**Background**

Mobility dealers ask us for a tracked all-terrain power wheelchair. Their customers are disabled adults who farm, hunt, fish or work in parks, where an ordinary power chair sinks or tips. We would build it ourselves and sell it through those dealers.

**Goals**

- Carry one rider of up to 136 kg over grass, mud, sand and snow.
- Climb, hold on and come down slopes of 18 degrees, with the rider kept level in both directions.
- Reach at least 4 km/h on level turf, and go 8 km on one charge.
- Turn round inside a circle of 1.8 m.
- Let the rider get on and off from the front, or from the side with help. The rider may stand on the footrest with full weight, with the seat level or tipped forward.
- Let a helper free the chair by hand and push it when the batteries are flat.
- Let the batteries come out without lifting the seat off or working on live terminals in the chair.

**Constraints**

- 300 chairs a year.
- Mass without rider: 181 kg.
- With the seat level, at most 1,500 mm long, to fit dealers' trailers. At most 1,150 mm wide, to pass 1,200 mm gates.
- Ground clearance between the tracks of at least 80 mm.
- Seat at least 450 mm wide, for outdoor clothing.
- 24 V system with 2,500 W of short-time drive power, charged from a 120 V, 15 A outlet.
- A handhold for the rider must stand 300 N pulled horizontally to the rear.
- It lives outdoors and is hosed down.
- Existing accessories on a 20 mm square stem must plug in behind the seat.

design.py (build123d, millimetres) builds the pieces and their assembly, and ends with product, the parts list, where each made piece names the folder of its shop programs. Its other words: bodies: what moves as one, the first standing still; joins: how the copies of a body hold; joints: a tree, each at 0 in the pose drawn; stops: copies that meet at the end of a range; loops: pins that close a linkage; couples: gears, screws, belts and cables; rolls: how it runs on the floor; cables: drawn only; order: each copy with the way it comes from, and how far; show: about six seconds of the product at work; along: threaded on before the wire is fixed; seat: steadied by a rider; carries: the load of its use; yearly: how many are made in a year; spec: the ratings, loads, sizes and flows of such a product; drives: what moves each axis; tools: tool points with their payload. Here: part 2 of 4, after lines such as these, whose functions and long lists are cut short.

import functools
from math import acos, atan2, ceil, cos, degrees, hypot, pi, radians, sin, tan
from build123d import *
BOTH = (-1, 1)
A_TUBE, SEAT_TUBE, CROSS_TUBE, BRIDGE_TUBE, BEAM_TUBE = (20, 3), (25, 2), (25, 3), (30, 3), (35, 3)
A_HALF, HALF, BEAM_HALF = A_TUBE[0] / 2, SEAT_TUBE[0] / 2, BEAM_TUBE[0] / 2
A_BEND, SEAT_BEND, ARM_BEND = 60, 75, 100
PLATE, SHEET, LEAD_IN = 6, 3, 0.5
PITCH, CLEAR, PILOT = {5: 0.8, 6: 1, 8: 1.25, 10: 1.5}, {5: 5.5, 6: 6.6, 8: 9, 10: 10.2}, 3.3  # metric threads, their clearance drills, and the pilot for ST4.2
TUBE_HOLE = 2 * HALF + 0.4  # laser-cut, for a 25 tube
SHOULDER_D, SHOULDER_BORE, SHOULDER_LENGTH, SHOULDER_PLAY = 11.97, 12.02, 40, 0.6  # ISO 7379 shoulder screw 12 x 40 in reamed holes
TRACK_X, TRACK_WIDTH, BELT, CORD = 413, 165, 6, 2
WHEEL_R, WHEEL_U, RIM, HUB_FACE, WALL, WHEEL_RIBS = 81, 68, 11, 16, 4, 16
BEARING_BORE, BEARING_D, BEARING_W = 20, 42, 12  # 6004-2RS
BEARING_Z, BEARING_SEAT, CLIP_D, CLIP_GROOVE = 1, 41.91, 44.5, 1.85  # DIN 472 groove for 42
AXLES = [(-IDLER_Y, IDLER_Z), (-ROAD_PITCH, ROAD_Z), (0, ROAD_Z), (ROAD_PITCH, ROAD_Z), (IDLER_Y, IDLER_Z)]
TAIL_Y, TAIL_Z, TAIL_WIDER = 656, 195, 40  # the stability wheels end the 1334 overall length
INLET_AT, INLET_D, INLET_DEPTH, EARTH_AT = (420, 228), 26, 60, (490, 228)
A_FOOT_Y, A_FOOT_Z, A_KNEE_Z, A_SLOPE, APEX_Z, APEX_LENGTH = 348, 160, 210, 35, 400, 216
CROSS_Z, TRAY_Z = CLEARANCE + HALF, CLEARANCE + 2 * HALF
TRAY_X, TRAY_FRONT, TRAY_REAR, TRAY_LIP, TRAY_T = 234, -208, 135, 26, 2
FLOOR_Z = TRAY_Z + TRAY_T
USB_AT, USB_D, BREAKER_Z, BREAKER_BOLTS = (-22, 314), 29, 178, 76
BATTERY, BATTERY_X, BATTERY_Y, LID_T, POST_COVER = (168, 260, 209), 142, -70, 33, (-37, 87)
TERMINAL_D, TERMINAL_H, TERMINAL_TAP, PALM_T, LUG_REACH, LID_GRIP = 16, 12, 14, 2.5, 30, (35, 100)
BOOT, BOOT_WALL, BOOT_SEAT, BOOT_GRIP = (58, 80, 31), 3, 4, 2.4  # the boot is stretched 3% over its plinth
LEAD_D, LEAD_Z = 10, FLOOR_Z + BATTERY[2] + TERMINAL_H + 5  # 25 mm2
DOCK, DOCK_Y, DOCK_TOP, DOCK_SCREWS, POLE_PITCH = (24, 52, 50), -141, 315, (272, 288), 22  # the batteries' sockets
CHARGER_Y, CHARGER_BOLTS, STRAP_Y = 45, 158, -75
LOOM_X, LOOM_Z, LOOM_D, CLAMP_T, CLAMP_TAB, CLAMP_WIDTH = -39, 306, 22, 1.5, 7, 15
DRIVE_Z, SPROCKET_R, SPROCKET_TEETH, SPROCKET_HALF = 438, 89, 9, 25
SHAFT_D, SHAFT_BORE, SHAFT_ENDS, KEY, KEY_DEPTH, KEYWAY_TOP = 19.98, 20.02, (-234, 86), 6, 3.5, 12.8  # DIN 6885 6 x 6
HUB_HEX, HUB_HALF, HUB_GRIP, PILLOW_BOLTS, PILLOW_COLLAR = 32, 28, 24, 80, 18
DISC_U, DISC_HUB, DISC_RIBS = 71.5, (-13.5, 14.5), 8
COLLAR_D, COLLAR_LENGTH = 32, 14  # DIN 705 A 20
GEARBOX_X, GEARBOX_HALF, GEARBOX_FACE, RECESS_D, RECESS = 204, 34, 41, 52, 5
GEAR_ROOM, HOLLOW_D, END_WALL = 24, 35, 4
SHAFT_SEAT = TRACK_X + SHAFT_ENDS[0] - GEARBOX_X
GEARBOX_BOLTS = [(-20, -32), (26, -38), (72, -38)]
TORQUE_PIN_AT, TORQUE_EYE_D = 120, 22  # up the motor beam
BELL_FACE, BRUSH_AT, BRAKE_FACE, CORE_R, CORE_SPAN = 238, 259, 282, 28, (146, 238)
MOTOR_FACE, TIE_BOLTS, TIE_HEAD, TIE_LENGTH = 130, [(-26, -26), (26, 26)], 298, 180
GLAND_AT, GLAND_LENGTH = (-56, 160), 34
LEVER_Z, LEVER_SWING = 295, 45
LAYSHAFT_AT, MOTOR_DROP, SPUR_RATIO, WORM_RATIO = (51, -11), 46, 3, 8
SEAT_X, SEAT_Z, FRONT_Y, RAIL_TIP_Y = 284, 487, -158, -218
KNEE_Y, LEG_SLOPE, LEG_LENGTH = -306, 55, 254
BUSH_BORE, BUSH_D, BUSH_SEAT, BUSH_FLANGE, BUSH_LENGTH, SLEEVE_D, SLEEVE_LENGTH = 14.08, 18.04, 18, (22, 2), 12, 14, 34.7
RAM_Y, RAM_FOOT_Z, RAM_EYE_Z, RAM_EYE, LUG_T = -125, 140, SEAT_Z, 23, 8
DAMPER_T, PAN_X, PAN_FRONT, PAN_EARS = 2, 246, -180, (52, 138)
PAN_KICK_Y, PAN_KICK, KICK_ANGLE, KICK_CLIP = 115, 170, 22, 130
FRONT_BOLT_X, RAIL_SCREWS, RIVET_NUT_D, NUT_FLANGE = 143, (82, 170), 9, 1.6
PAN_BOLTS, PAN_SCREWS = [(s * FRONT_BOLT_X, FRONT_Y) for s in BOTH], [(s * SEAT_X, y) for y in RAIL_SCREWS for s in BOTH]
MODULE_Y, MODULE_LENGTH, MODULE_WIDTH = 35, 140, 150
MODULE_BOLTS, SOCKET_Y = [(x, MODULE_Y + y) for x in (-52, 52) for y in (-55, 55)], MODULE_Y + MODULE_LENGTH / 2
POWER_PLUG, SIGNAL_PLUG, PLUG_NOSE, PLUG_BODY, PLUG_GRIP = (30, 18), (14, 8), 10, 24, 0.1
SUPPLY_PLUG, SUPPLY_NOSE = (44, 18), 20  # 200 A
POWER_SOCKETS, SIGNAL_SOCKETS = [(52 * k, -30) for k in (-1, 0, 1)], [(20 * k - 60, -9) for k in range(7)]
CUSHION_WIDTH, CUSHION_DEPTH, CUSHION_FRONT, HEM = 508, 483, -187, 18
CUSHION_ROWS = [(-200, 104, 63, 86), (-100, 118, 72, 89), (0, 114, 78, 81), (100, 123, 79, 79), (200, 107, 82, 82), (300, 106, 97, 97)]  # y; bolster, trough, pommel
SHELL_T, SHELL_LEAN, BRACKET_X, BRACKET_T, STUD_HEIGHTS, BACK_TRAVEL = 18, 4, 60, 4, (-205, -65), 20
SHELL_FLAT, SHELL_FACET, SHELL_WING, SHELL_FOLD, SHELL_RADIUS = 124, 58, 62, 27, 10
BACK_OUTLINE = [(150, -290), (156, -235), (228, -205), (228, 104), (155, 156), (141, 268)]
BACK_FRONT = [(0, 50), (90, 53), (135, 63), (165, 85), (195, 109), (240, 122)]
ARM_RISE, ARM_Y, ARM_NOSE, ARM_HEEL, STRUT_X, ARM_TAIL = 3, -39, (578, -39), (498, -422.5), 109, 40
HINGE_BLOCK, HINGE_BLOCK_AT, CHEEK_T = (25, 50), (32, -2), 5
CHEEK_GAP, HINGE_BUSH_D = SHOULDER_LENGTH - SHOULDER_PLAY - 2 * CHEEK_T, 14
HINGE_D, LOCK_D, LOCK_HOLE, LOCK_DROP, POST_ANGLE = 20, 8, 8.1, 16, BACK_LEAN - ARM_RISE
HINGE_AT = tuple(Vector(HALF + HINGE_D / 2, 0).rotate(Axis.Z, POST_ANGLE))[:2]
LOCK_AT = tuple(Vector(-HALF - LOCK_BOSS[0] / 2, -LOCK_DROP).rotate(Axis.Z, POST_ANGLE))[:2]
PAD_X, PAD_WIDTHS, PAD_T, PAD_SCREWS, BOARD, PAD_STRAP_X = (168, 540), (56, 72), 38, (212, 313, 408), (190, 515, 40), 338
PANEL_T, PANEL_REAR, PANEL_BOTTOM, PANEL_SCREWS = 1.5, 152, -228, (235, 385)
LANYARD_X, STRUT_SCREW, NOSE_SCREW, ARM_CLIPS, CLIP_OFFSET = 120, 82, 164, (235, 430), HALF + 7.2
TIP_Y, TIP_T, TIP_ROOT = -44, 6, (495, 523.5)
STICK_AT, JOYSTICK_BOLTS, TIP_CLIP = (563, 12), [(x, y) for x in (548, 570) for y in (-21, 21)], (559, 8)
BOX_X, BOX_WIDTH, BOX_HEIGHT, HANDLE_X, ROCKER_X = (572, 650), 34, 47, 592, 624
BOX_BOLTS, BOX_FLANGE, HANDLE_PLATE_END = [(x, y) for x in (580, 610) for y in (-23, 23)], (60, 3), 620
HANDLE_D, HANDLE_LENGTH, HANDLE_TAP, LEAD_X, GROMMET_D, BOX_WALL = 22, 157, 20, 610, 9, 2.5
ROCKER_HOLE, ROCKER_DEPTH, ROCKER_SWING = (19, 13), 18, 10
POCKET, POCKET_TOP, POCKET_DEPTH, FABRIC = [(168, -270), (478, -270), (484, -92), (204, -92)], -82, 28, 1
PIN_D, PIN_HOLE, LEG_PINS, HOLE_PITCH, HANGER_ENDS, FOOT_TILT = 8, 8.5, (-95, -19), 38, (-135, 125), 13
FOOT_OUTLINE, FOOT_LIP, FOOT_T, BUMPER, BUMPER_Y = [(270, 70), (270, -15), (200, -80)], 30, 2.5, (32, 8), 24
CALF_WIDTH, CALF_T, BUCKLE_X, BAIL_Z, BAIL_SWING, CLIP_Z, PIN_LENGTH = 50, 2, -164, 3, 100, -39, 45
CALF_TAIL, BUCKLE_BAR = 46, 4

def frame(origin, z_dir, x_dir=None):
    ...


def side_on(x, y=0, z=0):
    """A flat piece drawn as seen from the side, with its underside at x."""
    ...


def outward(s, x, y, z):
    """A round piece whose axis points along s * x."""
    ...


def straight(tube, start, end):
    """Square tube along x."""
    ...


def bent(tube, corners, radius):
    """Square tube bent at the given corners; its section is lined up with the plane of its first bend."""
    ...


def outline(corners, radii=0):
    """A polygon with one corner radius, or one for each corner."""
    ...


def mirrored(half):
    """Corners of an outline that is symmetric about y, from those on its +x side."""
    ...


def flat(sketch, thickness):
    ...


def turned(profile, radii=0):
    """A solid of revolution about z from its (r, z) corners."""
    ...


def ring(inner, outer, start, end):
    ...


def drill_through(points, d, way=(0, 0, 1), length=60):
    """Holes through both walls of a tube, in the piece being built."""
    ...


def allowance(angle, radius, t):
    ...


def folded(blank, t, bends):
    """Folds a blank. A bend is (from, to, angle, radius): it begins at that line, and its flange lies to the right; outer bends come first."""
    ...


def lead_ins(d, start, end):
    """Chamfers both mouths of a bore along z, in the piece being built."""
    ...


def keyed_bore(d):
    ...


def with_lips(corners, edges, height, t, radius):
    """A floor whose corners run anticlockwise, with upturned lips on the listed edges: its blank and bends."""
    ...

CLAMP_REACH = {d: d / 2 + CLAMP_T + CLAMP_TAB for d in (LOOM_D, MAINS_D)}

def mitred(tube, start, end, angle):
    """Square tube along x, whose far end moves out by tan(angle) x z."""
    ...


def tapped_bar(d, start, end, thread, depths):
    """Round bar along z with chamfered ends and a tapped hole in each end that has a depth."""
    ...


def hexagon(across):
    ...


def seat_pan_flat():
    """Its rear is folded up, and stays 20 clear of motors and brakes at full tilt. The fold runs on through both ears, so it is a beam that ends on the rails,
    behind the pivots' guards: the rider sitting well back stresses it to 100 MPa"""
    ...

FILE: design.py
def make_seat_pan():
    return folded(*seat_pan_flat())


def make_seat_damper():
    """Rubber strip under the pan, squeezed by a fifth when the pan seats on its spacers and rivet nuts"""
    with BuildSketch() as strip:
        with Locations((-45, 0)):
            RectangleRounded(130, 20, 3)
        with Locations((0, 0), (RAIL_SCREWS[0] - RAIL_SCREWS[1], 0)):
            Circle(6.7, mode=Mode.SUBTRACT)
    return flat(strip.sketch, DAMPER_T)


def under_cushion(lift=0):
    """All that lies below the seat cushion: the pan's top, with its folded rear, and so much more."""
    kick = PAN_KICK_Y + (SHEET - lift) * tan(radians(KICK_ANGLE / 2))
    with BuildPart() as below:
        extrude(Plane.YZ * outline([(-300, -60), (400, -60), (400, lift + (400 - kick) * tan(radians(KICK_ANGLE))), (kick, lift), (-300, lift)]), 400, both=True)
    return below.part


@functools.cache
def seat_form(inset):
    """The seat's shape, so far inside its cover's face: side bolsters, leg troughs and a pommel."""
    with BuildPart() as form:
        for y, *heights in CUSHION_ROWS:
            bolster, trough, pommel = [z - inset for z in heights]
            crest = [(270, bolster - 2), (222, bolster), (170, (bolster + trough) / 2), (112, trough), (55, (trough + pommel) / 2)]
            with BuildSketch(Plane.XZ.offset(-y)):
                with BuildLine():
                    Spline(*crest, (0, pommel), *[(-x, z) for x, z in reversed(crest)])
                    Polyline((-270, bolster - 2), (-270, 0), (270, 0), crest[0])
                make_face()
        loft()
        with BuildSketch():
            with Locations((0, CUSHION_FRONT + CUSHION_DEPTH / 2)):
                RectangleRounded(CUSHION_WIDTH - 2 * inset, CUSHION_DEPTH - 2 * inset, 45 - inset)
        extrude(amount=200, taper=1, mode=Mode.INTERSECT)
        fillet(form.faces().sort_by(Axis.Z)[-1].edges(), 22 - inset)
    return form.part


def upholstered(form, behind, opening):
    """The foam within a cover: the form less the cloth all round, but for the opening in its hem."""
    with BuildPart() as foam:
        add(form(FABRIC))
        add(behind(FABRIC), mode=Mode.SUBTRACT)
        extrude(opening, FABRIC, dir=(0, 0, 1), taper=-60)
    return foam.part


def cover(form, behind, foam):
    """Waterproof coated cloth that comes off to be washed; its elastic hem wraps under the foam"""
    with BuildPart() as cloth:
        add(form(0))
        add(behind(0), mode=Mode.SUBTRACT)
        add(foam, mode=Mode.SUBTRACT)
    return cloth.part


@functools.cache
def seat_foam():
    return upholstered(seat_form, under_cushion, outline(mirrored([(CUSHION_WIDTH / 2 - HEM, CUSHION_FRONT + HEM), (CUSHION_WIDTH / 2 - HEM, PAN_KICK_Y - 10)]), 30))


@functools.cache
def make_seat_cushion():
    """Soft moulded foam, under its cover."""
    with BuildPart() as cushion:
        add(seat_foam())
        with Locations(*PAN_BOLTS, *MODULE_BOLTS):
            Cone(9, 8, 5, align=(Align.CENTER, Align.CENTER, Align.MIN), mode=Mode.SUBTRACT)  # room for the screw heads
    return cushion.part


def make_seat_cover():
    return cover(seat_form, under_cushion, seat_foam())


def back_shell_flat():
    """Flat middle, and on each side a facet and a wing that are folded forward."""
    used = allowance(SHELL_FOLD, SHELL_RADIUS, SHEET)
    first, second = SHELL_FLAT, SHELL_FLAT + used + SHELL_FACET
    tip, inner, outer = second + used + SHELL_WING, (-272, 230), (-212, 132)
    half = [(first + used + 10, inner[0]), (first + used + 22, outer[0] - 12), (second - 4, outer[0]), (second + used + 4, outer[0]), (tip, outer[0] + 22),
            (tip, outer[1] - 26), (second + used + 4, outer[1]), (second - 4, outer[1]), (first + used + 20, outer[1] + 16), (first + used + 8, inner[1])]
    with BuildSketch() as blank:
        add(outline(mirrored(half), (corners := [6, 12, 0, 0, 20, 20, 0, 0, 12, 6]) + corners[::-1]))
        with Locations(*[(s * BRACKET_X, h) for s in BOTH for h in STUD_HEIGHTS]):
            Circle(3, mode=Mode.SUBTRACT)
    lines = [((s * x, ends[s < 0]), (s * x, ends[s > 0])) for x, ends in ((second, outer), (first, inner)) for s in BOTH]
    return blank.sketch, SHEET, [(a, b, SHELL_FOLD, SHELL_RADIUS) for a, b in lines]


def make_back_shell():
    return folded(*back_shell_flat())


def behind_back_cushion(lift=0):
    """All that lies behind the back cushion: the shell's front face, carried on, and so much more."""
    fold, radius = radians(SHELL_FOLD), SHELL_RADIUS - lift
    setback = radius * tan(fold / 2)
    first = (SHELL_FLAT + setback, SHEET + lift)
    second = (first[0] + (SHELL_FACET + 2 * setback) * cos(fold), first[1] + (SHELL_FACET + 2 * setback) * sin(fold))
    tip = (second[0] + 100 * cos(2 * fold), second[1] + 100 * sin(2 * fold))
    with BuildPart() as behind:
        extrude(Plane.XZ * outline(mirrored([first, second, tip, (400, tip[1]), (400, -80)]), [radius] * 2 + [0] * 6 + [radius] * 2), 400, both=True)
    return behind.part


@functools.cache
def back_form(inset):
    """The back's shape, so far inside its cover's face: side wings, cut away at the shoulder blades."""
    front, edge = [(x, t - inset) for x, t in BACK_FRONT], outline(mirrored(BACK_OUTLINE), (corners := [25, 30, 45, 70, 30, 22]) + corners[::-1])
    with BuildPart() as form:
        with BuildSketch(Plane.XZ):
            with BuildLine():
                Spline(*[(-x, t) for x, t in front[:0:-1]], *front)
                wing = front[-1]
                Polyline(wing, (wing[0], 0), (-wing[0], 0), (-wing[0], wing[1]))
            make_face()
        extrude(amount=320, both=True)
        extrude(offset(edge, -inset, mode=Mode.PRIVATE) if inset else edge, 200, dir=(0, 0, 1), mode=Mode.INTERSECT)
        fillet(form.faces().sort_by(SortBy.AREA).filter_by(GeomType.PLANE, reverse=True)[-1].edges(), 12 - inset)
    return form.part


@functools.cache
def make_back_cushion():
    """Soft moulded foam, under its cover."""
    opening = outline(mirrored([(SHELL_FLAT - HEM, BACK_OUTLINE[0][1] + HEM), (SHELL_FLAT - HEM, BACK_OUTLINE[-1][1] - HEM)]), 30)
    return upholstered(back_form, behind_back_cushion, Pos(0, 0, SHEET) * opening)


def make_back_cover():
    return cover(back_form, behind_back_cushion, make_back_cushion())


# Arms

ARM_START = HINGE_BLOCK_AT[0] + HINGE_BLOCK[0]
NOSE_WAY = (Vector(ARM_HEEL) - Vector(ARM_NOSE)).normalized()
STRUT_WAY = (Vector(STRUT_X, ARM_Y) - Vector(ARM_HEEL)).normalized()
STRUT_ANGLE = degrees(atan2(STRUT_WAY.Y, -STRUT_WAY.X))
HEEL_SETBACK = ARM_BEND * tan(radians(NOSE_WAY.get_angle(STRUT_WAY)) / 2)
STRUT_FOOT = Vector(ARM_HEEL) + STRUT_WAY * (HEEL_SETBACK + ARM_TAIL)
STRUT_LENGTH = (ARM_Y - HALF - STRUT_FOOT.Y) / STRUT_WAY.Y
ARM_LOOP = [(ARM_START, ARM_Y, 0), (*ARM_NOSE, 0), (*ARM_HEEL, 0), tuple(STRUT_FOOT)]
NOSE_CENTRE = (ARM_NOSE[0] - ARM_BEND * tan(radians(NOSE_WAY.get_angle(Vector(1, 0))) / 2), ARM_Y - ARM_BEND)
HEEL_CENTRE = Vector(ARM_HEEL) + STRUT_WAY * HEEL_SETBACK + STRUT_WAY.cross(Vector(0, 0, 1)) * ARM_BEND
PANEL_HOLES = [(x, ARM_Y) for x in PANEL_SCREWS] + [tuple(p)[:2] for p in (Vector(ARM_NOSE) + NOSE_WAY * NOSE_SCREW, Vector(STRUT_X, ARM_Y) - STRUT_WAY * STRUT_SCREW)]
STRUT_HOLE = (Vector(PANEL_HOLES[3]) - STRUT_FOOT).length
LOOP_PILOTS = PANEL_HOLES[:3] + [(LANYARD_X, ARM_Y)]


def make_arm_loop():
    with BuildPart() as loop:
        add(bent(SEAT_TUBE, ARM_LOOP, ARM_BEND))
        drill_through([(x, ARM_Y, 0) for x in PAD_SCREWS], CLEAR[5], (0, 1, 0))
        drill_through([(*at, 0) for at in LOOP_PILOTS], PILOT)
    return loop.part


def make_arm_strut():
    """Closes the loop; its mitre is sawn before it is butt-welded on"""
    with BuildPart() as strut:
        add(mitred(SEAT_TUBE, 0, STRUT_LENGTH, STRUT_ANGLE - 90))
        drill_through([(STRUT_HOLE, 0, 0)], PILOT, (0, 1, 0))
    return strut.part


def make_hinge_block():
    """Spaces the cheeks; its upper front edge meets the post when the arm is raised."""
    with BuildPart() as block:
        Box(*HINGE_BLOCK, CHEEK_GAP, align=(Align.MIN, Align.MAX, Align.CENTER))
    return block.part


def make_hinge_cheek():
    """The pin's hole is drilled through cheeks and lock boss together, with the arm pressed onto its glide; locked, the arm's tip has 2 of play."""
    with BuildSketch() as cheek:
        add(outline([(-36, -52), (ARM_START, -52), (ARM_START, -8), (38, -8), (36, 21), (-36, 15)], [24, 4, 4, 4, 14, 32]))
        for at, d in ((HINGE_AT, SHOULDER_BORE), (LOCK_AT, LOCK_HOLE), ((-18, -35), 5)):
            with Locations(at):
                Circle(d / 2, mode=Mode.SUBTRACT)
    return flat(cheek.sketch, CHEEK_T)


def tip_plate(start, end, half, holes):
    """A plate at the arm's tip; its fork straddles the bend."""
    root, throat = TIP_ROOT
    with BuildSketch() as plate:
        add(outline([(root, -21), (start - 8, -21), (start, -half), (end, -half), (end, half), (start, half), (start - 8, 21), (root, 21)], [3, 2, 2, 6, 6, 2, 2, 3]))
        with Locations((throat, 0)):
            Rectangle(60, TUBE_HOLE, align=(Align.MAX, Align.CENTER), mode=Mode.SUBTRACT)
        for at, d in holes:
            with Locations(at):
                Circle(d / 2, mode=Mode.SUBTRACT)
    return flat(plate.sketch, TIP_T)


def make_joystick_plate():
    return tip_plate(540, 585, 35, [(at, CLEAR[5]) for at in JOYSTICK_BOLTS])


def make_handle_plate():
    return tip_plate(BOX_X[0] - 4, HANDLE_PLATE_END, BOX_FLANGE[0] / 2, [((HANDLE_X, 0), CLEAR[8]), ((LEAD_X, 0), GROMMET_D)] + [(at, CLEAR[5]) for at in BOX_BOLTS])


def side_panel_flat(s=-1):
    """The right panel as seen from outside; its flange lies on the top tube, under the pad."""
    top, flange_end = ARM_Y + HALF - PANEL_T, NOSE_CENTRE[0] - 6
    reach = top + allowance(90, PANEL_T, PANEL_T) + 2 * HALF - PANEL_T
    strut_edge = lambda y: STRUT_X - HALF / STRUT_WAY.Y + (y - ARM_Y) * STRUT_WAY.X / STRUT_WAY.Y
    nose_edge = lambda y: ARM_NOSE[0] - HALF / NOSE_WAY.Y + (y - ARM_Y) * NOSE_WAY.X / NOSE_WAY.Y
    corner_y = ARM_Y + (PANEL_REAR - strut_edge(ARM_Y)) * STRUT_WAY.Y / STRUT_WAY.X
    with BuildSketch() as blank:
        add(outline([(PANEL_REAR, top), (PANEL_REAR, corner_y), (strut_edge(PANEL_BOTTOM), PANEL_BOTTOM), (nose_edge(PANEL_BOTTOM), PANEL_BOTTOM),
                     (nose_edge(top - 3), top - 3), (flange_end, top - 3), (flange_end, top)], [0, 10, 10, 4, ARM_BEND + HALF - 4, 0, 0]))
        add(outline([(PANEL_REAR, top), (flange_end, top), (flange_end, reach), (PANEL_REAR, reach)], [0, 0, 3, 3]))
        with Locations((TIP_ROOT[0] - 6, TIP_Y - TIP_T - 6)):
            Rectangle(100, 40, align=Align.MIN, mode=Mode.SUBTRACT)  # clears the tip plate
        with Locations(*PANEL_HOLES):
            Circle(2.25, mode=Mode.SUBTRACT)
        with Locations(*[(x, reach - HALF) for x in PAD_SCREWS]):
            Circle(3, mode=Mode.SUBTRACT)
    return blank.sketch, PANEL_T, [((flange_end, top), (PANEL_REAR, top), 90 * s, PANEL_T)]


def make_right_panel():
    return folded(*side_panel_flat(-1))


def make_left_panel():
    return folded(*side_panel_flat(1))


def board_outline(grow=0):
    with BuildSketch() as board:
        with Locations(((BOARD[0] + BOARD[1]) / 2, 0)):
            RectangleRounded(BOARD[1] - BOARD[0] + 2 * grow, BOARD[2] + 2 * grow, 8 + grow)
    return board.sketch


def make_pad_board():
    """Inside the pad, tapped M5"""
    with BuildPart() as board:
        extrude(board_outline(), PLATE)
        with Locations(*[(x, 0) for x in PAD_SCREWS]):
            Hole(2.5)
    return board.part


@functools.cache
def pad_form(inset):
    """An arm pad's shape, so far inside its cover's face; it is wider under the wrist."""
    (rear, front), (narrow, wide) = PAD_X, [w / 2 for w in PAD_WIDTHS]
    half = [(rear, -narrow), (380, -narrow), (440, -wide), (front, -wide)]
    edge = outline(half + [(x, -y) for x, y in reversed(half)], [16, 120, 120, 22, 22, 120, 120, 16])
    with BuildPart() as form:
        extrude(offset(edge, -inset, mode=Mode.PRIVATE) if inset else edge, PAD_T - inset, taper=1)
        fillet(form.faces().sort_by(Axis.Z)[-1].edges(), 10 - inset)
    return form.part


def under_pad(lift=0):
    with BuildPart() as below:
        with Locations((0, 0, lift)):
            Box(2 * PAD_X[1] + 20, 100, 20, align=(Align.CENTER, Align.CENTER, Align.MAX))
    return below.part


@functools.cache
def pad_foam():
    return upholstered(pad_form, under_pad, board_outline(1))


@functools.cache
def make_arm_pad():
    """Soft moulded foam, under its cover."""
    with BuildPart() as pad:
        add(pad_foam())
        extrude(board_outline(0.15), PLATE, mode=Mode.SUBTRACT)
        with Locations(*[(x, 0, PLATE) for x in PAD_SCREWS]):
            Cone(5, 4, 4, align=(Align.CENTER, Align.CENTER, Align.MIN), mode=Mode.SUBTRACT)
    return pad.part


def make_pad_cover():
    return cover(pad_form, under_pad, pad_foam())


def pocket_form(inset):
    """The bag's shape, running on above its open top."""
    corners = POCKET[:2] + [(x, y + 40) for x, y in POCKET[2:]]
    with BuildPart() as form:
        extrude(offset(outline(corners, 12), -inset, mode=Mode.PRIVATE) if inset else outline(corners, 12), POCKET_DEPTH - inset)
        fillet(form.faces().sort_by(Axis.Z)[-1].edges(), 8 - inset)
    return form.part


def flap_form(inset):
    """The flap's shape, running on below its free edge."""
    with BuildPart() as form:
        with Locations(((POCKET[2][0] + POCKET[3][0]) / 2 - 5, POCKET_TOP - 40, 0)):
            Box(POCKET[2][0] - POCKET[3][0] + 20 - 2 * inset, 80 - 2 * inset, POCKET_DEPTH + FABRIC - inset, align=(Align.CENTER, Align.CENTER, Align.MIN))
        fillet([e for e in form.edges() if e.center().Z > 0], 7 - inset)
    return form.part


def make_pocket_bag():
    with BuildPart() as bag:
        add(pocket_form(0))
        add(pocket_form(FABRIC), mode=Mode.SUBTRACT)
        split(bisect_by=Plane((0, POCKET[2][1], 0), z_dir=(0, -1, 0)))
    return bag.part


def make_pocket_flap():
    with BuildPart() as flap:
        add(flap_form(0))
        add(flap_form(FABRIC), mode=Mode.SUBTRACT)
        split(bisect_by=Plane((0, POCKET_TOP - 38, 0), z_dir=(0, 1, 0)))
    return flap.part


def make_pocket_back():
    (rear, bottom), (front, _) = POCKET[0], POCKET[2]
    with BuildSketch() as back:
        add(outline([(rear - 2, bottom - 2), (front + 7, bottom - 2), (front + 7, POCKET_TOP + 4), (430, ARM_Y + 10), (rear + 18, ARM_Y + 10), (rear + 18, -130)], [12, 12, 8, 8, 8, 30]))
        with Locations(*PANEL_HOLES[:2]):
            Circle(2.25, mode=Mode.SUBTRACT)
    return flat(back.sketch, FABRIC)


def make_switch_box():
    """Bolted down by its flange, and open only where the plate closes it; holds the tilt rocker in front of the handle."""
    (rear, front), wall, up = BOX_X, BOX_WALL, (Align.CENTER, Align.CENTER, Align.MIN)
    with BuildPart() as box:
        with Locations(((rear + front) / 2, 0)):
            Box(front - rear, BOX_WIDTH, BOX_HEIGHT, align=up)
        fillet([e for e in box.edges() if e.center().Z > 0], 2.5)
        with BuildSketch():
            with Locations(((rear + HANDLE_PLATE_END) / 2, 0)):
                RectangleRounded(HANDLE_PLATE_END - rear, BOX_FLANGE[0], 6)
        extrude(amount=BOX_FLANGE[1])
        with Locations(((rear + front) / 2, 0, wall)):
            Box(front - rear - 2 * wall, BOX_WIDTH - 2 * wall, BOX_HEIGHT - 2 * wall, align=up, mode=Mode.SUBTRACT)
        with Locations(((rear + HANDLE_PLATE_END) / 2, 0)):
            Box(HANDLE_PLATE_END - rear - 2 * wall, BOX_WIDTH - 2 * wall, wall, align=up, mode=Mode.SUBTRACT)
        with Locations(*BOX_BOLTS):
            Hole(CLEAR[5] / 2)
        with Locations((HANDLE_X, 0)):
            Hole(HANDLE_D / 2 + 0.25)
        with Locations((ROCKER_X, 0, BOX_HEIGHT)):
            Box(*ROCKER_HOLE, 10, mode=Mode.SUBTRACT)  # the rocker's panel cut-out
    return box.part


def make_handle_post():
    return tapped_bar(HANDLE_D, 0, HANDLE_LENGTH, 8, (HANDLE_TAP, 0))


# Footrest

HANGER_MITRE = 90 - LEG_SLOPE - FOOT_TILT
HANGER_HOLES = [LEG_PINS[0] + k * HOLE_PITCH for k in range(5)]
FOOT_BAR_X, FOOT_BAR_Y = SEAT_X - A_HALF, 5


def make_hanger():
    with BuildPart() as hanger:
        add(mitred(A_TUBE, *HANGER_ENDS, HANGER_MITRE))
        drill_through([(x, 0, 0) for x in HANGER_HOLES], PIN_HOLE)
    return hanger.part


def make_foot_bar():
    return straight(SEAT_TUBE, -FOOT_BAR_X, FOOT_BAR_X)


def make_foot_gusset():
    """Under the corner of hanger and bar; it reaches back to carry the bumper."""
    return flat(outline([(-50, -12), (17, -18), (17, BUMPER_Y + 18), (-18, BUMPER_Y + 18), (-50, 20)], [4, 12, 16, 16, 4]), SHEET)


def make_top_gusset():
    """Level with the bar's top; it hooks round the hanger's front and outer side."""
    notch = (2 * HALF - SHEET) * tan(radians(HANGER_MITRE)) - A_HALF / cos(radians(HANGER_MITRE)) - 0.3
    bar = FOOT_BAR_Y - HALF
    return flat(outline([(-34, bar), (-34, -20), (18, -18), (18, 26), (A_HALF, 26), (A_HALF, notch), (-A_HALF, notch), (-A_HALF, bar)], [0, 3, 10, 4, 0, 0, 0, 0]), SHEET)


def foot_plate_flat():
    radius = 3
    inside = Face(Wire.make_polygon(mirrored(FOOT_OUTLINE)).offset_2d(-radius - FOOT_T, kind=Kind.INTERSECTION))
    corners = sorted(((v.X, v.Y) for v in inside.vertices()), key=lambda p: atan2(p[0], -p[1]))
    return with_lips(corners, (2, 1, 3, 0, 4), FOOT_LIP, FOOT_T, radius)


def make_foot_plate():
    return folded(*foot_plate_flat())


def make_calf_strap():
    with BuildSketch() as strap:
        RectangleRounded(CALF_WIDTH, 2 * (SEAT_X + HALF), 2)
        with GridLocations(0, 2 * SEAT_X, 1, 2):
            Circle(PIN_HOLE / 2, mode=Mode.SUBTRACT)
    return flat(strap.sketch, CALF_T)


def make_calf_tail():
    """The webbing's end, turned back through the slide and sewn down."""
    with BuildSketch() as tail:
        RectangleRounded(CALF_WIDTH, CALF_TAIL, 2, align=(Align.CENTER, Align.MAX))
    return flat(tail.sketch, CALF_T)

# Bought units

def make_gear_case():
    """Die-cast case about the output, x to the rear; it has a raised, tapped face on both sides and so serves left and right."""
    shape = outline([(-50, 45), (-50, -52), (100, -66), (100, 10), (5, 45)], [10, 40, 10, 12, 40])
    with BuildPart() as case:
        extrude(shape, GEARBOX_HALF, both=True)
        fillet(case.edges().filter_by(Plane.XY), 4)
        extrude(offset(shape, -7, mode=Mode.PRIVATE), GEARBOX_FACE, both=True)
        with Locations(frame((107, -MOTOR_DROP, 0), (1, 0, 0))):
            Cylinder(40, 46)
        extrude(offset(shape, -4, mode=Mode.PRIVATE), GEAR_ROOM, both=True, mode=Mode.SUBTRACT)
        Hole(HOLLOW_D / 2 + 0.05)
        drill_through([(0, 0, s * GEARBOX_FACE) for s in BOTH], RECESS_D, length=2 * RECESS)
        drill_through([(*LAYSHAFT_AT, 0)], 12.1, length=60.4)
        drill_through([(110, -MOTOR_DROP, 0)], 12.1, (1, 0, 0))
        drill_through([(102, -MOTOR_DROP, 0)], 16.2, (1, 0, 0), 6.2)
        drill_through([(MOTOR_FACE, up - MOTOR_DROP, side) for up, side in TIE_BOLTS], 5, (1, 0, 0), 32)
        drill_through([(x, y, s * GEARBOX_FACE) for x, y in GEARBOX_BOLTS for s in BOTH], 8, length=32)
    return case.part


def make_gear_cap():
    """Domed; it is pushed into the recess of the gearbox's inner face, over the end bolt."""
    r = (RECESS_D + PLUG_GRIP) / 2
    return turned([(0, 3.5), (r - 2, 3.5), (r - 2, 1 - RECESS), (r - LEAD_IN, 1 - RECESS), (r, 1.5 - RECESS), (r, 0), (r + 5, 0), (r + 2, 6), (0, 6)], [0] * 7 + [5, 0])


def make_output_shaft():
    """Hollow, with the spur wheel; the drive shaft is keyed in it and bolted against its end wall"""
    r, hub, inner, outer = HOLLOW_D / 2, GEAR_ROOM - 0.2, RECESS - GEARBOX_FACE, GEARBOX_FACE + PLATE
    with BuildPart() as shaft:
        add(turned([(0, inner), (r, inner), (r, -hub), (20, -hub), (20, 9), (39, 9), (39, 23), (20, 23), (20, hub), (r, hub), (r, outer), (0, outer)]))
        extrude(Plane.XY.offset(SHAFT_SEAT) * keyed_bore(SHAFT_BORE), outer - SHAFT_SEAT, mode=Mode.SUBTRACT)
        with Locations(frame((0, 0, inner), (0, 0, -1))):
            CounterBoreHole(5.25, 12.5, SHAFT_SEAT - END_WALL - inner)
        lead_ins(SHAFT_BORE, inner, outer)
    return shaft.part


def make_layshaft():
    """Bronze worm wheel and steel pinion"""
    hub = GEAR_ROOM - 0.2
    return turned([(0, -30), (6, -30), (6, -hub), (9, -hub), (9, -8), (28, -8), (26.8, -3), (26.8, 3), (28, 8), (13, 8), (13, hub), (6, hub), (6, 30), (0, 30)])


def make_worm():
    """Along z, with its thrust collar and a slot for the motor's tang"""
    with BuildPart() as worm:
        add(turned([(0, 30), (8, 30), (8, 70), (6, 70), (6, 99), (8, 99), (8, 105), (6, 105), (6, 120), (0, 120)]))
        with Locations((0, 0, 120)):
            Box(4.1, 12, 16, mode=Mode.SUBTRACT)
    return worm.part


def make_armature():
    """Along z: tang, core with its end windings, commutator and brake disc"""
    (front, rear), shield = CORE_SPAN, BRAKE_FACE - 8.2
    with BuildPart() as armature:
        add(turned([(0, 120), (6, 120), (6, front - 7.8), (CORE_R - 4, front - 7.8), (CORE_R, front), (CORE_R, rear), (CORE_R - 4, rear + 8), (16, rear + 8), (16, shield), (6, shield),
                    (6, BRAKE_FACE + 5), (26, BRAKE_FACE + 5), (26, BRAKE_FACE + 10), (6, BRAKE_FACE + 10), (6, BRAKE_FACE + 15), (0, BRAKE_FACE + 15)]))
        with Locations((0, 0, 120)):
            Box(4, 11, 15)
    return armature.part


def make_motor_shell():
    """Steel barrel with four magnets, and behind its seam the end bell with the brush caps. The lead leaves by an elbow gland on the inner side"""
    front, rear, bore = MOTOR_FACE + 8, BRAKE_FACE - 8, CORE_R + 1
    with BuildPart() as shell:
        add(turned([(6.05, MOTOR_FACE), (40, MOTOR_FACE), (40, BELL_FACE), (42, BELL_FACE), (42, BRAKE_FACE), (6.05, BRAKE_FACE), (6.05, rear), (bore, rear), (bore, front), (6.05, front)],
                   [0, 1.5, 0, 1.5, 0.5, 0, 0, 0, 0, 0]))
        add(ring(77, 82, BELL_FACE - 4, BELL_FACE), mode=Mode.SUBTRACT)  # the seam
        with Locations(*[frame((0, s * 41, BRUSH_AT), (0, 1, 0)) for s in BOTH]):
            Cylinder(9, 6)
            with Locations((0, 0, 3), (0, 0, -3)):
                Box(1.5, 12, 1.6, mode=Mode.SUBTRACT)
        out, along = GLAND_AT
        with Locations(frame((0, out + 9, along), (0, 1, 0))):
            Cylinder(11, 18)
        with Locations((0, out, along)):
            add(turned([(0, -12), (12, -12), (12, 18), (13.5, 18), (13.5, GLAND_LENGTH), (0, GLAND_LENGTH)], [0, 8, 0, 0, 4, 0]))
        drill_through([(*at, MOTOR_FACE) for at in TIE_BOLTS], 5.2, length=2 * TIE_LENGTH)
    return shell.part


def make_motor_brake():
    """Spring-applied brake under a domed cap."""
    with BuildPart() as brake:
        add(turned([(28, BRAKE_FACE), (42, BRAKE_FACE), (42, 318), (0, 322), (0, BRAKE_FACE + 17), (8, BRAKE_FACE + 17), (8, BRAKE_FACE + 10.3), (28, BRAKE_FACE + 10.3)],
                   [0, 0.5, 10, 0, 0, 0, 0, 0]))
        drill_through([(-40, 0, LEVER_Z)], 6.1, (1, 0, 0), 8.2)
        with Locations(*[(*at, TIE_HEAD + 30) for at in TIE_BOLTS]):
            CounterBoreHole(2.6, 4.8, 30)
    return brake.part


def make_brake_lever():
    """Hangs below the brake; pushed outward, it frees the track for towing."""
    with BuildPart() as lever:
        with BuildLine() as rod:
            FilletPolyline((-36, 0, LEVER_Z), (-59, 0, LEVER_Z), (-59, 0, LEVER_Z - 40), radius=8)
        with BuildSketch(Plane((-36, 0, LEVER_Z), z_dir=(-1, 0, 0))):
            Circle(3)
        sweep(path=rod.wire())
        with Locations((-59, 0, LEVER_Z - 60)):
            add(turned([(0, 0), (5.5, 0), (4, 24), (0, 24)], [0, 4, 2, 0]))
    return lever.part


def make_pillow_block():
    """KP004"""
    with BuildPart() as housing:
        Cylinder(27, 2 * A_HALF)
        with Locations((0, APEX_Z + A_HALF - DRIVE_Z)):
            Box(100, 10, 2 * A_HALF, align=(Align.CENTER, Align.MIN, Align.CENTER))
        Hole(14.05)
        drill_through([(s * PILLOW_BOLTS / 2, -23, 0) for s in BOTH], CLEAR[8], (0, 1, 0), 12)
    return housing.part


def make_pillow_ring():
    with BuildPart() as inner:
        add(turned([(10, -12), (16, -12), (16, -10.1), (14, -10.1), (14, 10.1), (16, 10.1), (16, PILLOW_COLLAR), (10, PILLOW_COLLAR)]))
        drill_through([(-13, 0, 14)], 5, (1, 0, 0), 10)
    return inner.part


def make_actuator():
    """About its lower eye: tang, gear housing, motor, and outer tube with its wiper cap."""
    with BuildPart() as case:
        with Locations((0, 3, 4)):
            Box(RAM_EYE, 30, 32)
        with BuildSketch(Plane.XY.offset(19)):
            with Locations((0, 27)):
                RectangleRounded(62, 98, 18)
        extrude(amount=56)
        add(turned([(0, 70), (15, 70), (15, 243), (13, 245), (12, 245), (12, 251), (11, 253), (0, 253)]))
        with Locations((0, 46)):
            add(turned([(0, 70), (27, 70), (27, 172), (0, 172)], [0, 0, 8, 0]))
        with Locations((0, 0, 85)):
            Cylinder(10.05, 200, align=(Align.CENTER, Align.CENTER, Align.MIN), mode=Mode.SUBTRACT)
        drill_through([(0, 0, 0)], SHOULDER_BORE, (1, 0, 0))
    return case.part


def make_actuator_rod():
    with BuildPart() as rod:
        add(turned([(0, -200), (10, -200), (10, -19), (RAM_EYE / 2, -19), (RAM_EYE / 2, 11), (0, 11)], [0, 0, 0, 0, 7, 0]))
        drill_through([(0, 0, 0)], SHOULDER_BORE, (1, 0, 0))
    return rod.part


def make_battery_case():
    with BuildPart() as case:
        with BuildSketch():
            RectangleRounded(BATTERY[0], BATTERY[1], 4)
        extrude(amount=BATTERY[2] - LID_T)
    return case.part


def terminal_post():
    """Its collar is cast into the lid"""
    r = TERMINAL_D / 2
    return turned([(0, -10), (r + 3, -10), (r + 3, -6), (r, -6), (r, TERMINAL_H), (0, TERMINAL_H)])


def boot_seat(grow=0):
    with BuildSketch() as seat:
        RectangleRounded(BOOT[0] - 2 * BOOT_WALL + grow, BOOT[1] - 2 * BOOT_WALL + grow, 5 + grow / 2)
    return seat.sketch


def make_battery_lid():
    """Each terminal stands free, on a low plinth that holds its boot."""
    posts = [(POST_COVER[0], s * POST_COVER[1], LID_T) for s in BOTH]
    with BuildPart() as lid:
        with BuildSketch():
            RectangleRounded(BATTERY[0] + 2, BATTERY[1], 4)
        extrude(amount=LID_T)
        with Locations(*posts):
            add(flat(boot_seat(BOOT_GRIP), BOOT_SEAT))
        chamfer(lid.edges().group_by(Axis.Z)[-1], BOOT_GRIP / 2 + 0.3)
        with Locations(*posts):
            add(terminal_post(), mode=Mode.SUBTRACT)
        with BuildSketch(Plane.XY.offset(LID_T)):
            with Locations(*[(LID_GRIP[0], s * LID_GRIP[1]) for s in BOTH]):
                RectangleRounded(80, 28, 8)
        extrude(amount=-22, mode=Mode.SUBTRACT)
    return lid.part


def make_battery_terminal():
    """Tapped M8"""
    with BuildPart() as terminal:
        add(terminal_post())
        with Locations((0, 0, TERMINAL_H)):
            Hole(4, TERMINAL_TAP)
    return terminal.part


def make_battery_lug():
    """Its palm lies on z = 0, and its lead leaves along y"""
    with BuildPart() as lug:
        with BuildSketch():
            Circle(TERMINAL_D / 2)
            Rectangle(LEAD_D - 1, LUG_REACH - 14, align=(Align.CENTER, Align.MIN))
            Circle(4.2, mode=Mode.SUBTRACT)
        extrude(amount=PALM_T)
        with Locations(frame((0, LUG_REACH - 9, LEAD_D / 2), (0, 1, 0))):
            Cylinder(LEAD_D / 2 + 0.5, 18)
    return lug.part


def make_terminal_boot():
    """Rubber; it is pushed onto its plinth from above, and pulls off. The slot at one end straddles the lead."""
    width, length, height = BOOT
    with BuildPart() as boot:
        with BuildSketch():
            RectangleRounded(width, length, 8)
        extrude(amount=height, taper=8)
        fillet(boot.edges().group_by(Axis.Z)[-1], 3)
        extrude(boot_seat(), BOOT_SEAT, mode=Mode.SUBTRACT)
        extrude(Plane.XY.offset(BOOT_SEAT) * boot_seat(), height - BOOT_SEAT - BOOT_WALL, taper=8, mode=Mode.SUBTRACT)
        with BuildSketch(Plane.XZ):
            SlotOverall(2 * (TERMINAL_H + LEAD_D + LEAD_IN), LEAD_D + 2 * LEAD_IN, rotation=90)
        extrude(amount=-length, mode=Mode.SUBTRACT)
    return boot.part


def make_battery_socket():
    """The chassis' half of a battery's connector: open at its top, z = 0, with its leads below and two tapped inserts in each flank"""
    width, length, height = DOCK
    with BuildPart() as socket:
        with BuildSketch():
            RectangleRounded(width, length, 2)
        extrude(amount=-height)
        extrude(Rot(0, 0, 90) * keyed_nose(SUPPLY_PLUG), SUPPLY_NOSE, dir=(0, 0, -1), mode=Mode.SUBTRACT)
        drill_through([(0, 0, z - DOCK_TOP) for z in DOCK_SCREWS], 5, (1, 0, 0))
    return socket.part


def make_battery_plug():
    """The battery's half: it is pushed in from above, by its ribbed head, and both leads leave to the rear"""
    width, length, height = DOCK[0] + 2, DOCK[1] + 2, LEAD_Z - DOCK_TOP + 8
    with BuildPart() as plug:
        extrude(Rot(0, 0, 90) * keyed_nose([side + PLUG_GRIP for side in SUPPLY_PLUG]), SUPPLY_NOSE, dir=(0, 0, -1))
        chamfer(plug.edges().group_by(Axis.Z)[0], LEAD_IN)
        with BuildSketch():
            RectangleRounded(width, length, 2)
        extrude(amount=height)
        fillet(plug.edges().group_by(Axis.Z)[-1], 1.5)
        with Locations(*[(0, 0, height - down) for down in (4, 9, 14)]):
            Box(width + 2, length - 12, 2)
    return plug.part


def band(corners, t, width):
    """Webbing of thickness t outside a closed (x, z) line, along y."""
    with BuildPart() as loop:
        with BuildSketch(Plane.XZ):
            add(Face(Wire.make_polygon(corners).offset_2d(t)))
            add(outline(corners), mode=Mode.SUBTRACT)
        extrude(amount=width / 2, both=True)
    return loop.part


def make_battery_strap():
    """Round both batteries and the tray, with a cam buckle on top."""
    top, edge = FLOOR_Z + BATTERY[2], BATTERY_X + BATTERY[0] / 2 + 1
    with BuildPart() as strap:
        add(band(mirrored([(TRAY_X, TRAY_Z), (TRAY_X, TRAY_Z + TRAY_LIP), (edge, top)]), 1.5, 25))
        with Locations((BATTERY_X, 0, top + 5.5)):
            Box(45, 32, 10)
    return strap.part


def make_charger():
    """Finned case with a foot at each end"""
    with BuildPart() as charger:
        Box(60, CHARGER_BOLTS - 23, 150, align=(Align.CENTER, Align.CENTER, Align.MIN))
        fillet(charger.edges().group_by(Axis.Z)[-1], 6)
        with Locations((0, 0, 75)):
            with GridLocations(0, 14, 1, 9):
                Box(68, 3, 130)
        Box(40, CHARGER_BOLTS + 8, 3, align=(Align.CENTER, Align.CENTER, Align.MIN))
        with GridLocations(0, CHARGER_BOLTS - 3, 1, 2):
            Hole(2.75)
    return charger.part


def keyed_nose(size):
    """A plug's section, with one corner cut as its key. Each socket is coded differently"""
    x, y = size[0] / 2, size[1] / 2
    return outline([(-x, -y), (x, -y), (x, y / 2), (x - y / 2, y), (-x, y)])


def socket_place(x, z):
    return frame((x, SOCKET_Y, z), (0, 1, 0), (1, 0, 0))


def make_power_module():
    """Hangs from z = 0: fins below, and at the rear a socket for each of its leads"""
    with BuildPart() as module:
        with BuildSketch():
            with Locations((0, MODULE_Y)):
                RectangleRounded(MODULE_WIDTH, MODULE_LENGTH, 4)
        extrude(amount=-44)
        with Locations((0, MODULE_Y, -50)):
            with GridLocations(14, 0, 11, 1):
                Box(4, 120, 14)
        for size, depth, sockets in ((POWER_PLUG, PLUG_NOSE, POWER_SOCKETS[::2]), (SUPPLY_PLUG, SUPPLY_NOSE, POWER_SOCKETS[1:2]), (SIGNAL_PLUG, PLUG_NOSE, SIGNAL_SOCKETS)):
            for at in sockets:
                extrude(keyed_nose(size).moved(socket_place(*at)), depth, dir=(0, -1, 0), mode=Mode.SUBTRACT)
        drill_through([(*at, 0) for at in MODULE_BOLTS], 5, length=24)
    return module.part


def lead_plug(size, nose=PLUG_NOSE):
    """Its shoulder bears on z = 0, and its sealed nose is a little tight in the socket; the ribbed body clamps the cable"""
    with BuildPart() as plug:
        extrude(keyed_nose([side + PLUG_GRIP for side in size]), nose, dir=(0, 0, -1))
        chamfer(plug.edges().group_by(Axis.Z)[0], LEAD_IN)
        with BuildSketch():
            RectangleRounded(size[0] + 3, size[1] + 3, 2)
        extrude(amount=PLUG_BODY)
        with Locations(*[(0, 0, PLUG_BODY - back) for back in (4, 9, 14)]):
            Box(size[0] + 5, size[1] - 2, 2)
    return plug.part


def p_clamp(d):
    """Rubber-lined, round a cable along y; its tab lies on z = 0 with the screw at the origin"""
    reach, r = CLAMP_REACH[d], d / 2 + CLAMP_T
    with BuildPart() as clamp:
        with BuildSketch(Plane.XZ):
            add(outline([(-reach, 0), (6, 0), (6, 2 * CLAMP_T), (-reach, 2 * CLAMP_T)]))
            with Locations((-reach, r)):
                Circle(r)
                Circle(d / 2, mode=Mode.SUBTRACT)
        extrude(amount=CLAMP_WIDTH / 2, both=True)
        drill_through([(0, 0, 0)], CLEAR[5], length=8)
    return clamp.part


def make_fuse_holder():
    with BuildPart() as holder:
        with Locations((0, 14, -14)):
            Box(18, 44, 28)
        fillet(holder.edges().group_by(Axis.Z)[0], 3)
        drill_through([(0, 0, 0)], 5, length=24)
    return holder.part


def make_breaker():
    """Surface-mounted on z = 0; reset button in front, two studs behind."""
    with BuildPart() as breaker:
        with BuildSketch():
            RectangleRounded(98, 56, 5)
        extrude(amount=26)
        with Locations((0, 0, 26)):
            Cylinder(7, 8)
        with Locations(*[(s * 15, 0, -6) for s in BOTH]):
            Cylinder(5, 12)
        with GridLocations(BREAKER_BOLTS, 0, 2, 1):
            Hole(3.3)
    return breaker.part


def make_usb_outlet():
    """Panel face on z = 0, with its cap hanging open."""
    with BuildPart() as outlet:
        add(turned([(0, -32), (USB_D / 2, -32), (USB_D / 2, 0), (18, 0), (17, 5), (0, 5)]))
        with Locations((0, 18, 2)):
            Box(10, 8, 4)
        with Locations(frame((0, 21, 17), (0, 1, 0))):
            Cylinder(15, 3)
        with Locations((0, 0, 5)):
            with GridLocations(0, 9, 1, 2):
                Box(12.5, 5, 16, mode=Mode.SUBTRACT)
    return outlet.part


def make_charge_inlet():
    """Its terminals lie in a closed back, which ends in a cord grip"""
    r = INLET_D / 2
    with BuildPart() as inlet:
        add(turned([(0, -INLET_DEPTH), (9, -INLET_DEPTH), (9, -46), (r - 1.5, -46), (r - 1.5, -30), (r, -30), (r, 0), (19, 0), (19, 10), (0, 10)], [0, 3, 0, 2, 0, 0, 0, 0, 4, 0]))
    return inlet.part


JOYSTICK_ROWS = [(541, 70, -44, 10), (563, 78, -45, 12), (584, 80, -43, 13), (602, 81, -31, 14), (624, 82, -20, 18), (650, 80, -10, 26), (676, 72, 1, 31), (695, 54, 8, 30),
                 (703, 32, 11, 28)]  # x, width, bottom, top


def joystick_form(inset):
    with BuildPart() as form:
        for x, width, low, high in JOYSTICK_ROWS:
            with BuildSketch(Plane.YZ.offset(x)):
                with Locations((0, (low + high) / 2)):
                    RectangleRounded(width - 2 * inset, high - low - 2 * inset, 8 - inset)
        loft()
    return form.part


def make_joystick():
    """Hand control whose display rises forward of the stick."""
    with BuildPart() as control:
        add(joystick_form(0))
        with Locations(frame((640, 0, 7), (-0.2, 0, 1), (1, 0, 0.2))):
            Box(240, 100, 0.8, mode=Mode.SUBTRACT)  # the seam of the case's halves
        add(joystick_form(0.8))
        split(bisect_by=Plane.XY.offset(TIP_Y + 1))
        with Locations((563, 0, TIP_Y)):
            Box(42, 58, 4, align=(Align.CENTER, Align.CENTER, Align.MIN))
        with Locations((STICK_AT[0], 0, STICK_AT[1])):
            Sphere(12.1, mode=Mode.SUBTRACT)
        with Locations(frame((652, 0, 26.5), (-0.3, 0, 1), (1, 0, 0.3))):
            Box(46, 52, 3, mode=Mode.SUBTRACT)  # display
        with Locations(*[frame((x, y, z), (-0.2, 0, 1)) for x, z in ((598, 13.5), (614, 16)) for y in (-20, 0, 20)]):
            Cylinder(6, 3)  # keys
        drill_through([(*at, TIP_Y) for at in JOYSTICK_BOLTS], 5, length=20)
        drill_through([(636, 0, -15)], 17, (-0.4, 0, 1), 14)  # programming socket
        drill_through([(682, s * 20, 3) for s in BOTH], 5, length=10)  # case screws
    return control.part


def make_joystick_lever():
    """Ball, gaiter and knob."""
    with BuildPart() as lever:
        Sphere(12)
        add(turned([(0, 5), (11, 6), (19, 8), (15, 11), (20.5, 14), (16, 17), (21, 20), (17, 25), (8, 31), (6.5, 42), (7.5, 58), (0, 58)], [0] * 8 + [6, 20, 3, 0]))
    return lever.part


def make_grip():
    """Its bore is 3% under the post's size."""
    bore, depth = 0.97 * HANDLE_D / 2, HANDLE_LENGTH - BOX_HEIGHT
    collar, cap = [(13, 4), (17, 6), (17, 12), (13, 14), (14.3, 16)], [(15.4, depth - 4), (16.2, depth - 3), (16.2, depth + 4)]
    return turned([(bore, 0), (13, 0), *collar, *cap, (0, depth + 4), (0, depth), (bore, depth)], [0, 0, 0, 4, 4, 0, 0, 0, 1, 4, 0, 0, 0])


def make_rocker():
    """Sealed body whose bezel and gasket bear on z = 0, with a barb at each end and three terminals"""
    length, width = ROCKER_HOLE
    with BuildPart() as rocker:
        Box(length, width, ROCKER_DEPTH - 6, align=(Align.CENTER, Align.CENTER, Align.MAX))
        Box(length + 4, width + 4, 2, align=(Align.CENTER, Align.CENTER, Align.MIN))
        extrude(Plane.XZ * outline(mirrored([(length / 2, -8), (length / 2 + 0.5, -BOX_WALL)])), 3, both=True)
        with GridLocations(6.5, 0, 3, 1):
            Box(0.8, 4.8, ROCKER_DEPTH, align=(Align.CENTER, Align.CENTER, Align.MAX))
        Box(length - 2, width - 2.8, 8, mode=Mode.SUBTRACT)
        drill_through([(0, 0, 0)], 2.1, (0, 1, 0), width - 1)
    return rocker.part


def make_rocker_paddle():
    """Springs back to the middle, where the tilt stops"""
    with BuildPart() as paddle:
        extrude(Plane.XZ * outline([(-7.4, -2.6), (7.4, -2.6), (7.4, 6), (0, 4.5), (-7.4, 6)]), 5, both=True)
        with Locations(frame((0, 0, 0), (0, 1, 0))):
            Cylinder(1, ROCKER_HOLE[1] - 1.2)
    return paddle.part


def make_pad_strap():
    """Over the pad, where it laps on itself; its ends are tucked under."""
    half = PAD_WIDTHS[0] / 2
    with BuildPart() as strap:
        with BuildSketch(Plane.YZ):
            add(outline(mirrored([(half + 2.5, -2.5), (half + 2, PAD_T + 2.5)]), [3, 12.5, 12.5, 3]))
            add(outline(mirrored([(half + 4, 9), (half + 3.6, PAD_T + 4)]), [0, 14, 14, 0]))
            add(outline(mirrored([(half, 0), (half - PAD_T * tan(radians(1)), PAD_T)]), [0, 10, 10, 0]), mode=Mode.SUBTRACT)
            Rectangle(36, 10, mode=Mode.SUBTRACT)
        extrude(amount=20, both=True)
    return strap.part


def make_lap_belt():
    """Buckled across the rear of the cushion, with an eye on each rail behind the pan's ear"""
    x, crest, dip = CUSHION_WIDTH / 2 + 1, (218, 123), (118, 85)
    with BuildPart() as belt:
        with BuildSketch(Plane.XZ):
            over = [(SEAT_X + HALF, 0), (SEAT_X + HALF, 2), (x + 2, 2), (x + 2, crest[1] + 2), (crest[0] - 0.5, crest[1] + 2), (dip[0] - 0.5, dip[1] + 2)]
            add(outline(mirrored(over), (radii := [0, 0, 2, 22, 42, 58]) + radii[::-1]))
            add(outline(mirrored([(x, -1), (x, crest[1]), crest, dip]), (radii := [0, 20, 40, 60]) + radii[::-1]), mode=Mode.SUBTRACT)
        extrude(amount=24, both=True)
        with Locations((-65, 0, dip[1] + 7)):
            Box(70, 56, 14)
        with GridLocations(2 * SEAT_X, 0, 2, 1):
            Hole(3.3)
    return belt.part


def make_calf_buckle():
    with BuildPart() as buckle:
        Box(CALF_WIDTH + 7, 28, 5)
        fillet(buckle.edges().filter_by(Axis.Z), 3)
        Box(CALF_WIDTH, 28, CALF_T - 0.1, mode=Mode.SUBTRACT)  # pinches the webbing
        with GridLocations(0, 13, 1, 2):
            Box(CALF_WIDTH + 0.4, 9, 6, mode=Mode.SUBTRACT)
        with Locations(*[(0, s * (BUCKLE_BAR / 2 + 7), 0) for s in BOTH]):
            Box(CALF_WIDTH + 0.4, 14, 6, align=(Align.CENTER, Align.CENTER, Align.MIN), mode=Mode.SUBTRACT)  # the outer bars lie behind the webbing
    return buckle.part


def make_wire_pin():
    """Wire-lock pin; the head bears on z = 0, and has a cross hole for the bail."""
    with BuildPart() as pin:
        add(turned([(0, -PIN_LENGTH), (PIN_D / 2 - 1, -PIN_LENGTH), (PIN_D / 2, 2 - PIN_LENGTH), (PIN_D / 2, 0), (8, 0), (8, 2 * BAIL_Z), (0, 2 * BAIL_Z)], [0, 0, 0, 0, 0, 2, 0]))
        drill_through([(0, 0, BAIL_Z)], 2.1, (0, 1, 0))
    return pin.part


def make_wire_bail():
    """Swings in the pin's head; reaches round the tube, and clips on the pin's tip."""
    fork = PIN_D / 2 + 1.15
    with BuildPart() as bail:
        with BuildLine() as wire:
            FilletPolyline((0, 8, BAIL_Z), (0, -12, BAIL_Z), (14, -12, BAIL_Z), radius=2.5)
            FilletPolyline((14, -12, BAIL_Z), (46, -12, BAIL_Z), (46, 0, CLIP_Z), (fork, 0, CLIP_Z), radius=18)
        with BuildSketch(Plane((0, 8, BAIL_Z), z_dir=(0, -1, 0))):
            Circle(1)
        sweep(path=wire.wire())
        with BuildSketch(Plane.YZ):
            with Locations((-fork, CLIP_Z)):
                Circle(1.1)
        revolve(axis=Axis.Z, revolution_arc=180)
    return bail.part


def make_ring_pin():
    """Quick-release pin with a pull ring; the head bears on z = 0. Its sprung balls stand out beyond the far cheek"""
    r = LOCK_D / 2
    with BuildPart() as pin:
        add(turned([(0, -46), (r - 1, -46), (r, -44), (r, 0), (r + 1.5, 0), (r + 1.5, 4), (3, 6), (3, 16), (0, 16)]))
        with Locations(frame((0, 0, 25), (1, 0, 0))):
            Torus(12, 0.9)
    return pin.part


def make_lanyard_tab():
    with BuildSketch() as tab:
        with Locations((-8, 0)):
            RectangleRounded(30, 14, 4)
        Circle(2.25, mode=Mode.SUBTRACT)
    return flat(tab.sketch, 1)


def make_shaft_collar():
    with BuildPart() as collar:
        Cylinder(COLLAR_D / 2, COLLAR_LENGTH)
        chamfer(collar.edges().filter_by(GeomType.CIRCLE), 1)
        Hole(SHAFT_BORE / 2)
        drill_through([(-13, 0, 0)], 6, (1, 0, 0), 10)  # M6
    return collar.part


def make_torque_bush():
    """Its groove grips the torque arm's eye, which lies on z = 0"""
    bore, r = SLEEVE_D / 2, TORQUE_EYE_D / 2
    return turned([(bore, -5), (r - 1, -5), (r + 1.5, 0), (r, 0), (r, PLATE), (r + 4, PLATE), (r + 4, PLATE + 4), (bore, PLATE + 4)])


def make_hinge_bush():
    """Its flange bears on z = 0"""
    bore, r = SHOULDER_BORE / 2, HINGE_BUSH_D / 2 + 0.02
    return turned([(bore, 2), (HINGE_D / 2, 2), (HINGE_D / 2, 0), (r, 0), (r, LEAD_IN - BUSH_LENGTH), (r - 0.3, -BUSH_LENGTH), (bore, -BUSH_LENGTH)])


def make_ring_terminal():
    with BuildPart() as terminal:
        with BuildSketch():
            Circle(6)
            Rectangle(14, 5, align=(Align.MAX, Align.CENTER))
            Circle(3.2, mode=Mode.SUBTRACT)
        extrude(amount=0.8)
        with Locations(frame((-17, 0, 2.9), (1, 0, 0))):
            Cylinder(2.8, 10)
    return terminal.part


def make_cable_clip():
    with BuildPart() as clip:
        Box(14, 14, 9, align=(Align.CENTER, Align.CENTER, Align.MIN))
        fillet(clip.edges().group_by(Axis.Z)[-1], 2)
        drill_through([(0, 0, 4.5)], 5.4, (0, 1, 0))
    return clip.part


def tube_plug(side, wall):
    """Its ribs are drawn as one shank, a little tight in the tube"""
    with BuildPart() as plug:
        with BuildSketch():
            RectangleRounded(side, side, 1.5 * wall)
        extrude(amount=2.5)
        with BuildSketch():
            shank_side = side - 2 * wall + PLUG_GRIP
            RectangleRounded(shank_side, shank_side, (wall + PLUG_GRIP) / 2)
        extrude(amount=-12)
    return plug.part


# Standard parts

HEX = {5: (8, 3.5, 4.7), 6: (10, 4, 5.2), 8: (13, 5.3, 6.8), 10: (16, 6.4, 8.4)}  # across flats, head, nut


def hex_body(across, height):
    with BuildPart() as body:
        extrude(hexagon(across), height)
        r, c = across / 2, across * 0.062
        add(turned([(0, 0), (r, 0), (r + 2.5 * c, 2 * c), (r + 2.5 * c, height - 2 * c), (r, height), (0, height)]), mode=Mode.INTERSECT)
    return body.part


def shank(d, length):
    return turned([(0, -length), (0.4 * d, -length), (d / 2, 0.1 * d - length), (d / 2, 0), (0, 0)])


def hex_bolt(d, length):
    with BuildPart() as bolt:
        add(hex_body(*HEX[d][:2]))
        add(shank(d, length))
    return bolt.part


def button_screw(d, length):
    head = {5: 9.5, 6: 10.5}[d] / 2
    with BuildPart() as screw:
        add(turned([(0, 0), (head, 0), (head, 0.08 * d), (0.9 * head, 0.22 * d), (0.4 * head, 0.55 * d), (0, 0.55 * d)]))
        add(shank(d, length))
        extrude(hexagon(0.6 * d).moved(Pos(0, 0, 0.15 * d)), d, mode=Mode.SUBTRACT)
    return screw.part


def shoulder_screw():
    """ISO 7379: a ground shoulder, and beyond it an M10 thread whose nut seats on the shoulder's end."""
    with BuildPart() as screw:
        add(turned([(0, 9), (9, 9), (9, 0), (SHOULDER_D / 2, 0), (SHOULDER_D / 2, -SHOULDER_LENGTH), (0, -SHOULDER_LENGTH)], [0, 1, 0, 0, 0, 0]))
        add(shank(10, SHOULDER_LENGTH + 16))
        extrude(hexagon(6).moved(Pos(0, 0, 4)), 5, mode=Mode.SUBTRACT)
    return screw.part


def tie_bolt():
    with BuildPart() as bolt:
        Cylinder(4.25, 5, align=(Align.CENTER, Align.CENTER, Align.MIN))
        add(shank(5, TIE_LENGTH))
        extrude(hexagon(4).moved(Pos(0, 0, 2)), 3, mode=Mode.SUBTRACT)
    return bolt.part


def nut(d, locking=True):
    across, _, height = HEX[d]
    with BuildPart() as part:
        add(hex_body(across, height))
        if locking:
            add(turned([(0, height), (0.47 * across, height), (0.4 * across, height + 0.3 * d), (0, height + 0.3 * d)]))
        Hole(d / 2)
    return part.part


def set_screw(d, length):
    with BuildPart() as screw:
        add(shank(d, length))
        extrude(hexagon(d / 2), -0.39 * length, mode=Mode.SUBTRACT)
    return screw.part


def tapping_screw():
    return turned([(0, -13), (0.4, -13), (2.1, -9.6), (2.1, 0), (4, 0), (4, 2), (2.6, 3.5), (0, 3.5)])


def shaft_key(length):
    with BuildPart() as key:
        with BuildSketch(Plane.YZ.offset(10 - KEY_DEPTH)):
            SlotOverall(length, KEY, rotation=90)
        extrude(amount=KEY)
    return key.part


def bearing_outer():
    r, w = BEARING_D / 2, BEARING_W
    return turned([(13.6, 0.3), (17, 0.3), (17, 0), (r, 0), (r, w), (17, w), (17, w - 0.3), (13.6, w - 0.3)])


def rivet_nut():
    """Its flange bears on z = 0; the bulge that the setting tool raises is left out"""
    r = RIVET_NUT_D / 2
    return turned([(3.6, NUT_FLANGE), (6.5, NUT_FLANGE), (6.5, 0), (r, 0), (r, -13.5), (r - 0.5, -14), (3, -14), (3, -6), (3.6, -5.5)])


def grommet():
    r = GROMMET_D / 2
    return turned([(2.3, 1.5), (r + 1.5, 1.5), (r + 1.5, 0), (r, 0), (r, -TIP_T), (r + 0.6, -TIP_T), (r - 0.5, -TIP_T - 3), (2.3, -TIP_T - 3)])


def circlip():
    with BuildPart() as clip:
        add(ring(37.5, CLIP_D, 0, 1.75))
        with Locations((20, 0)):
            Box(10, 8, 6, mode=Mode.SUBTRACT)
    return clip.part


# Where the copies stand

TRACKS = {s: s * TRACK_X for s in BOTH}
AXLE_PLACES = [(TRACKS[s], y, z, 0) for s in BOTH for y, z in AXLES] + [(0, TAIL_Y, TAIL_Z, TAIL_WIDER)]
WHEELS = [outward(u, x + u * (WHEEL_U + wider), y, z) for x, y, z, wider in AXLE_PLACES for u in BOTH]
DRIVE = {s: frame((TRACKS[s], 0, DRIVE_Z), (s, 0, 0), (0, 0, 1)) for s in BOTH}  # z outward, keys on top
FLIP = {1: Location(), -1: Rot(180, 0, 0)}
GEARBOX = {s: side_on(s * GEARBOX_X, 0, DRIVE_Z) for s in BOTH}
OUTPUT = {s: frame((s * GEARBOX_X, 0, DRIVE_Z), (s, 0, 0), (0, 0, 1)) for s in BOTH}
MOTOR = {s: frame((s * GEARBOX_X, 0, DRIVE_Z - MOTOR_DROP), (0, 1, 0), (0, 0, 1)) for s in BOTH}
COLLARS = {s: DRIVE[s] * Pos(0, 0, -DISC_U - DISC_HUB[1] - COLLAR_LENGTH / 2) for s in BOTH}
SHELLS = {s: MOTOR[s] * Rot(0, 0, 90 - 90 * s) for s in BOTH}  # glands inward
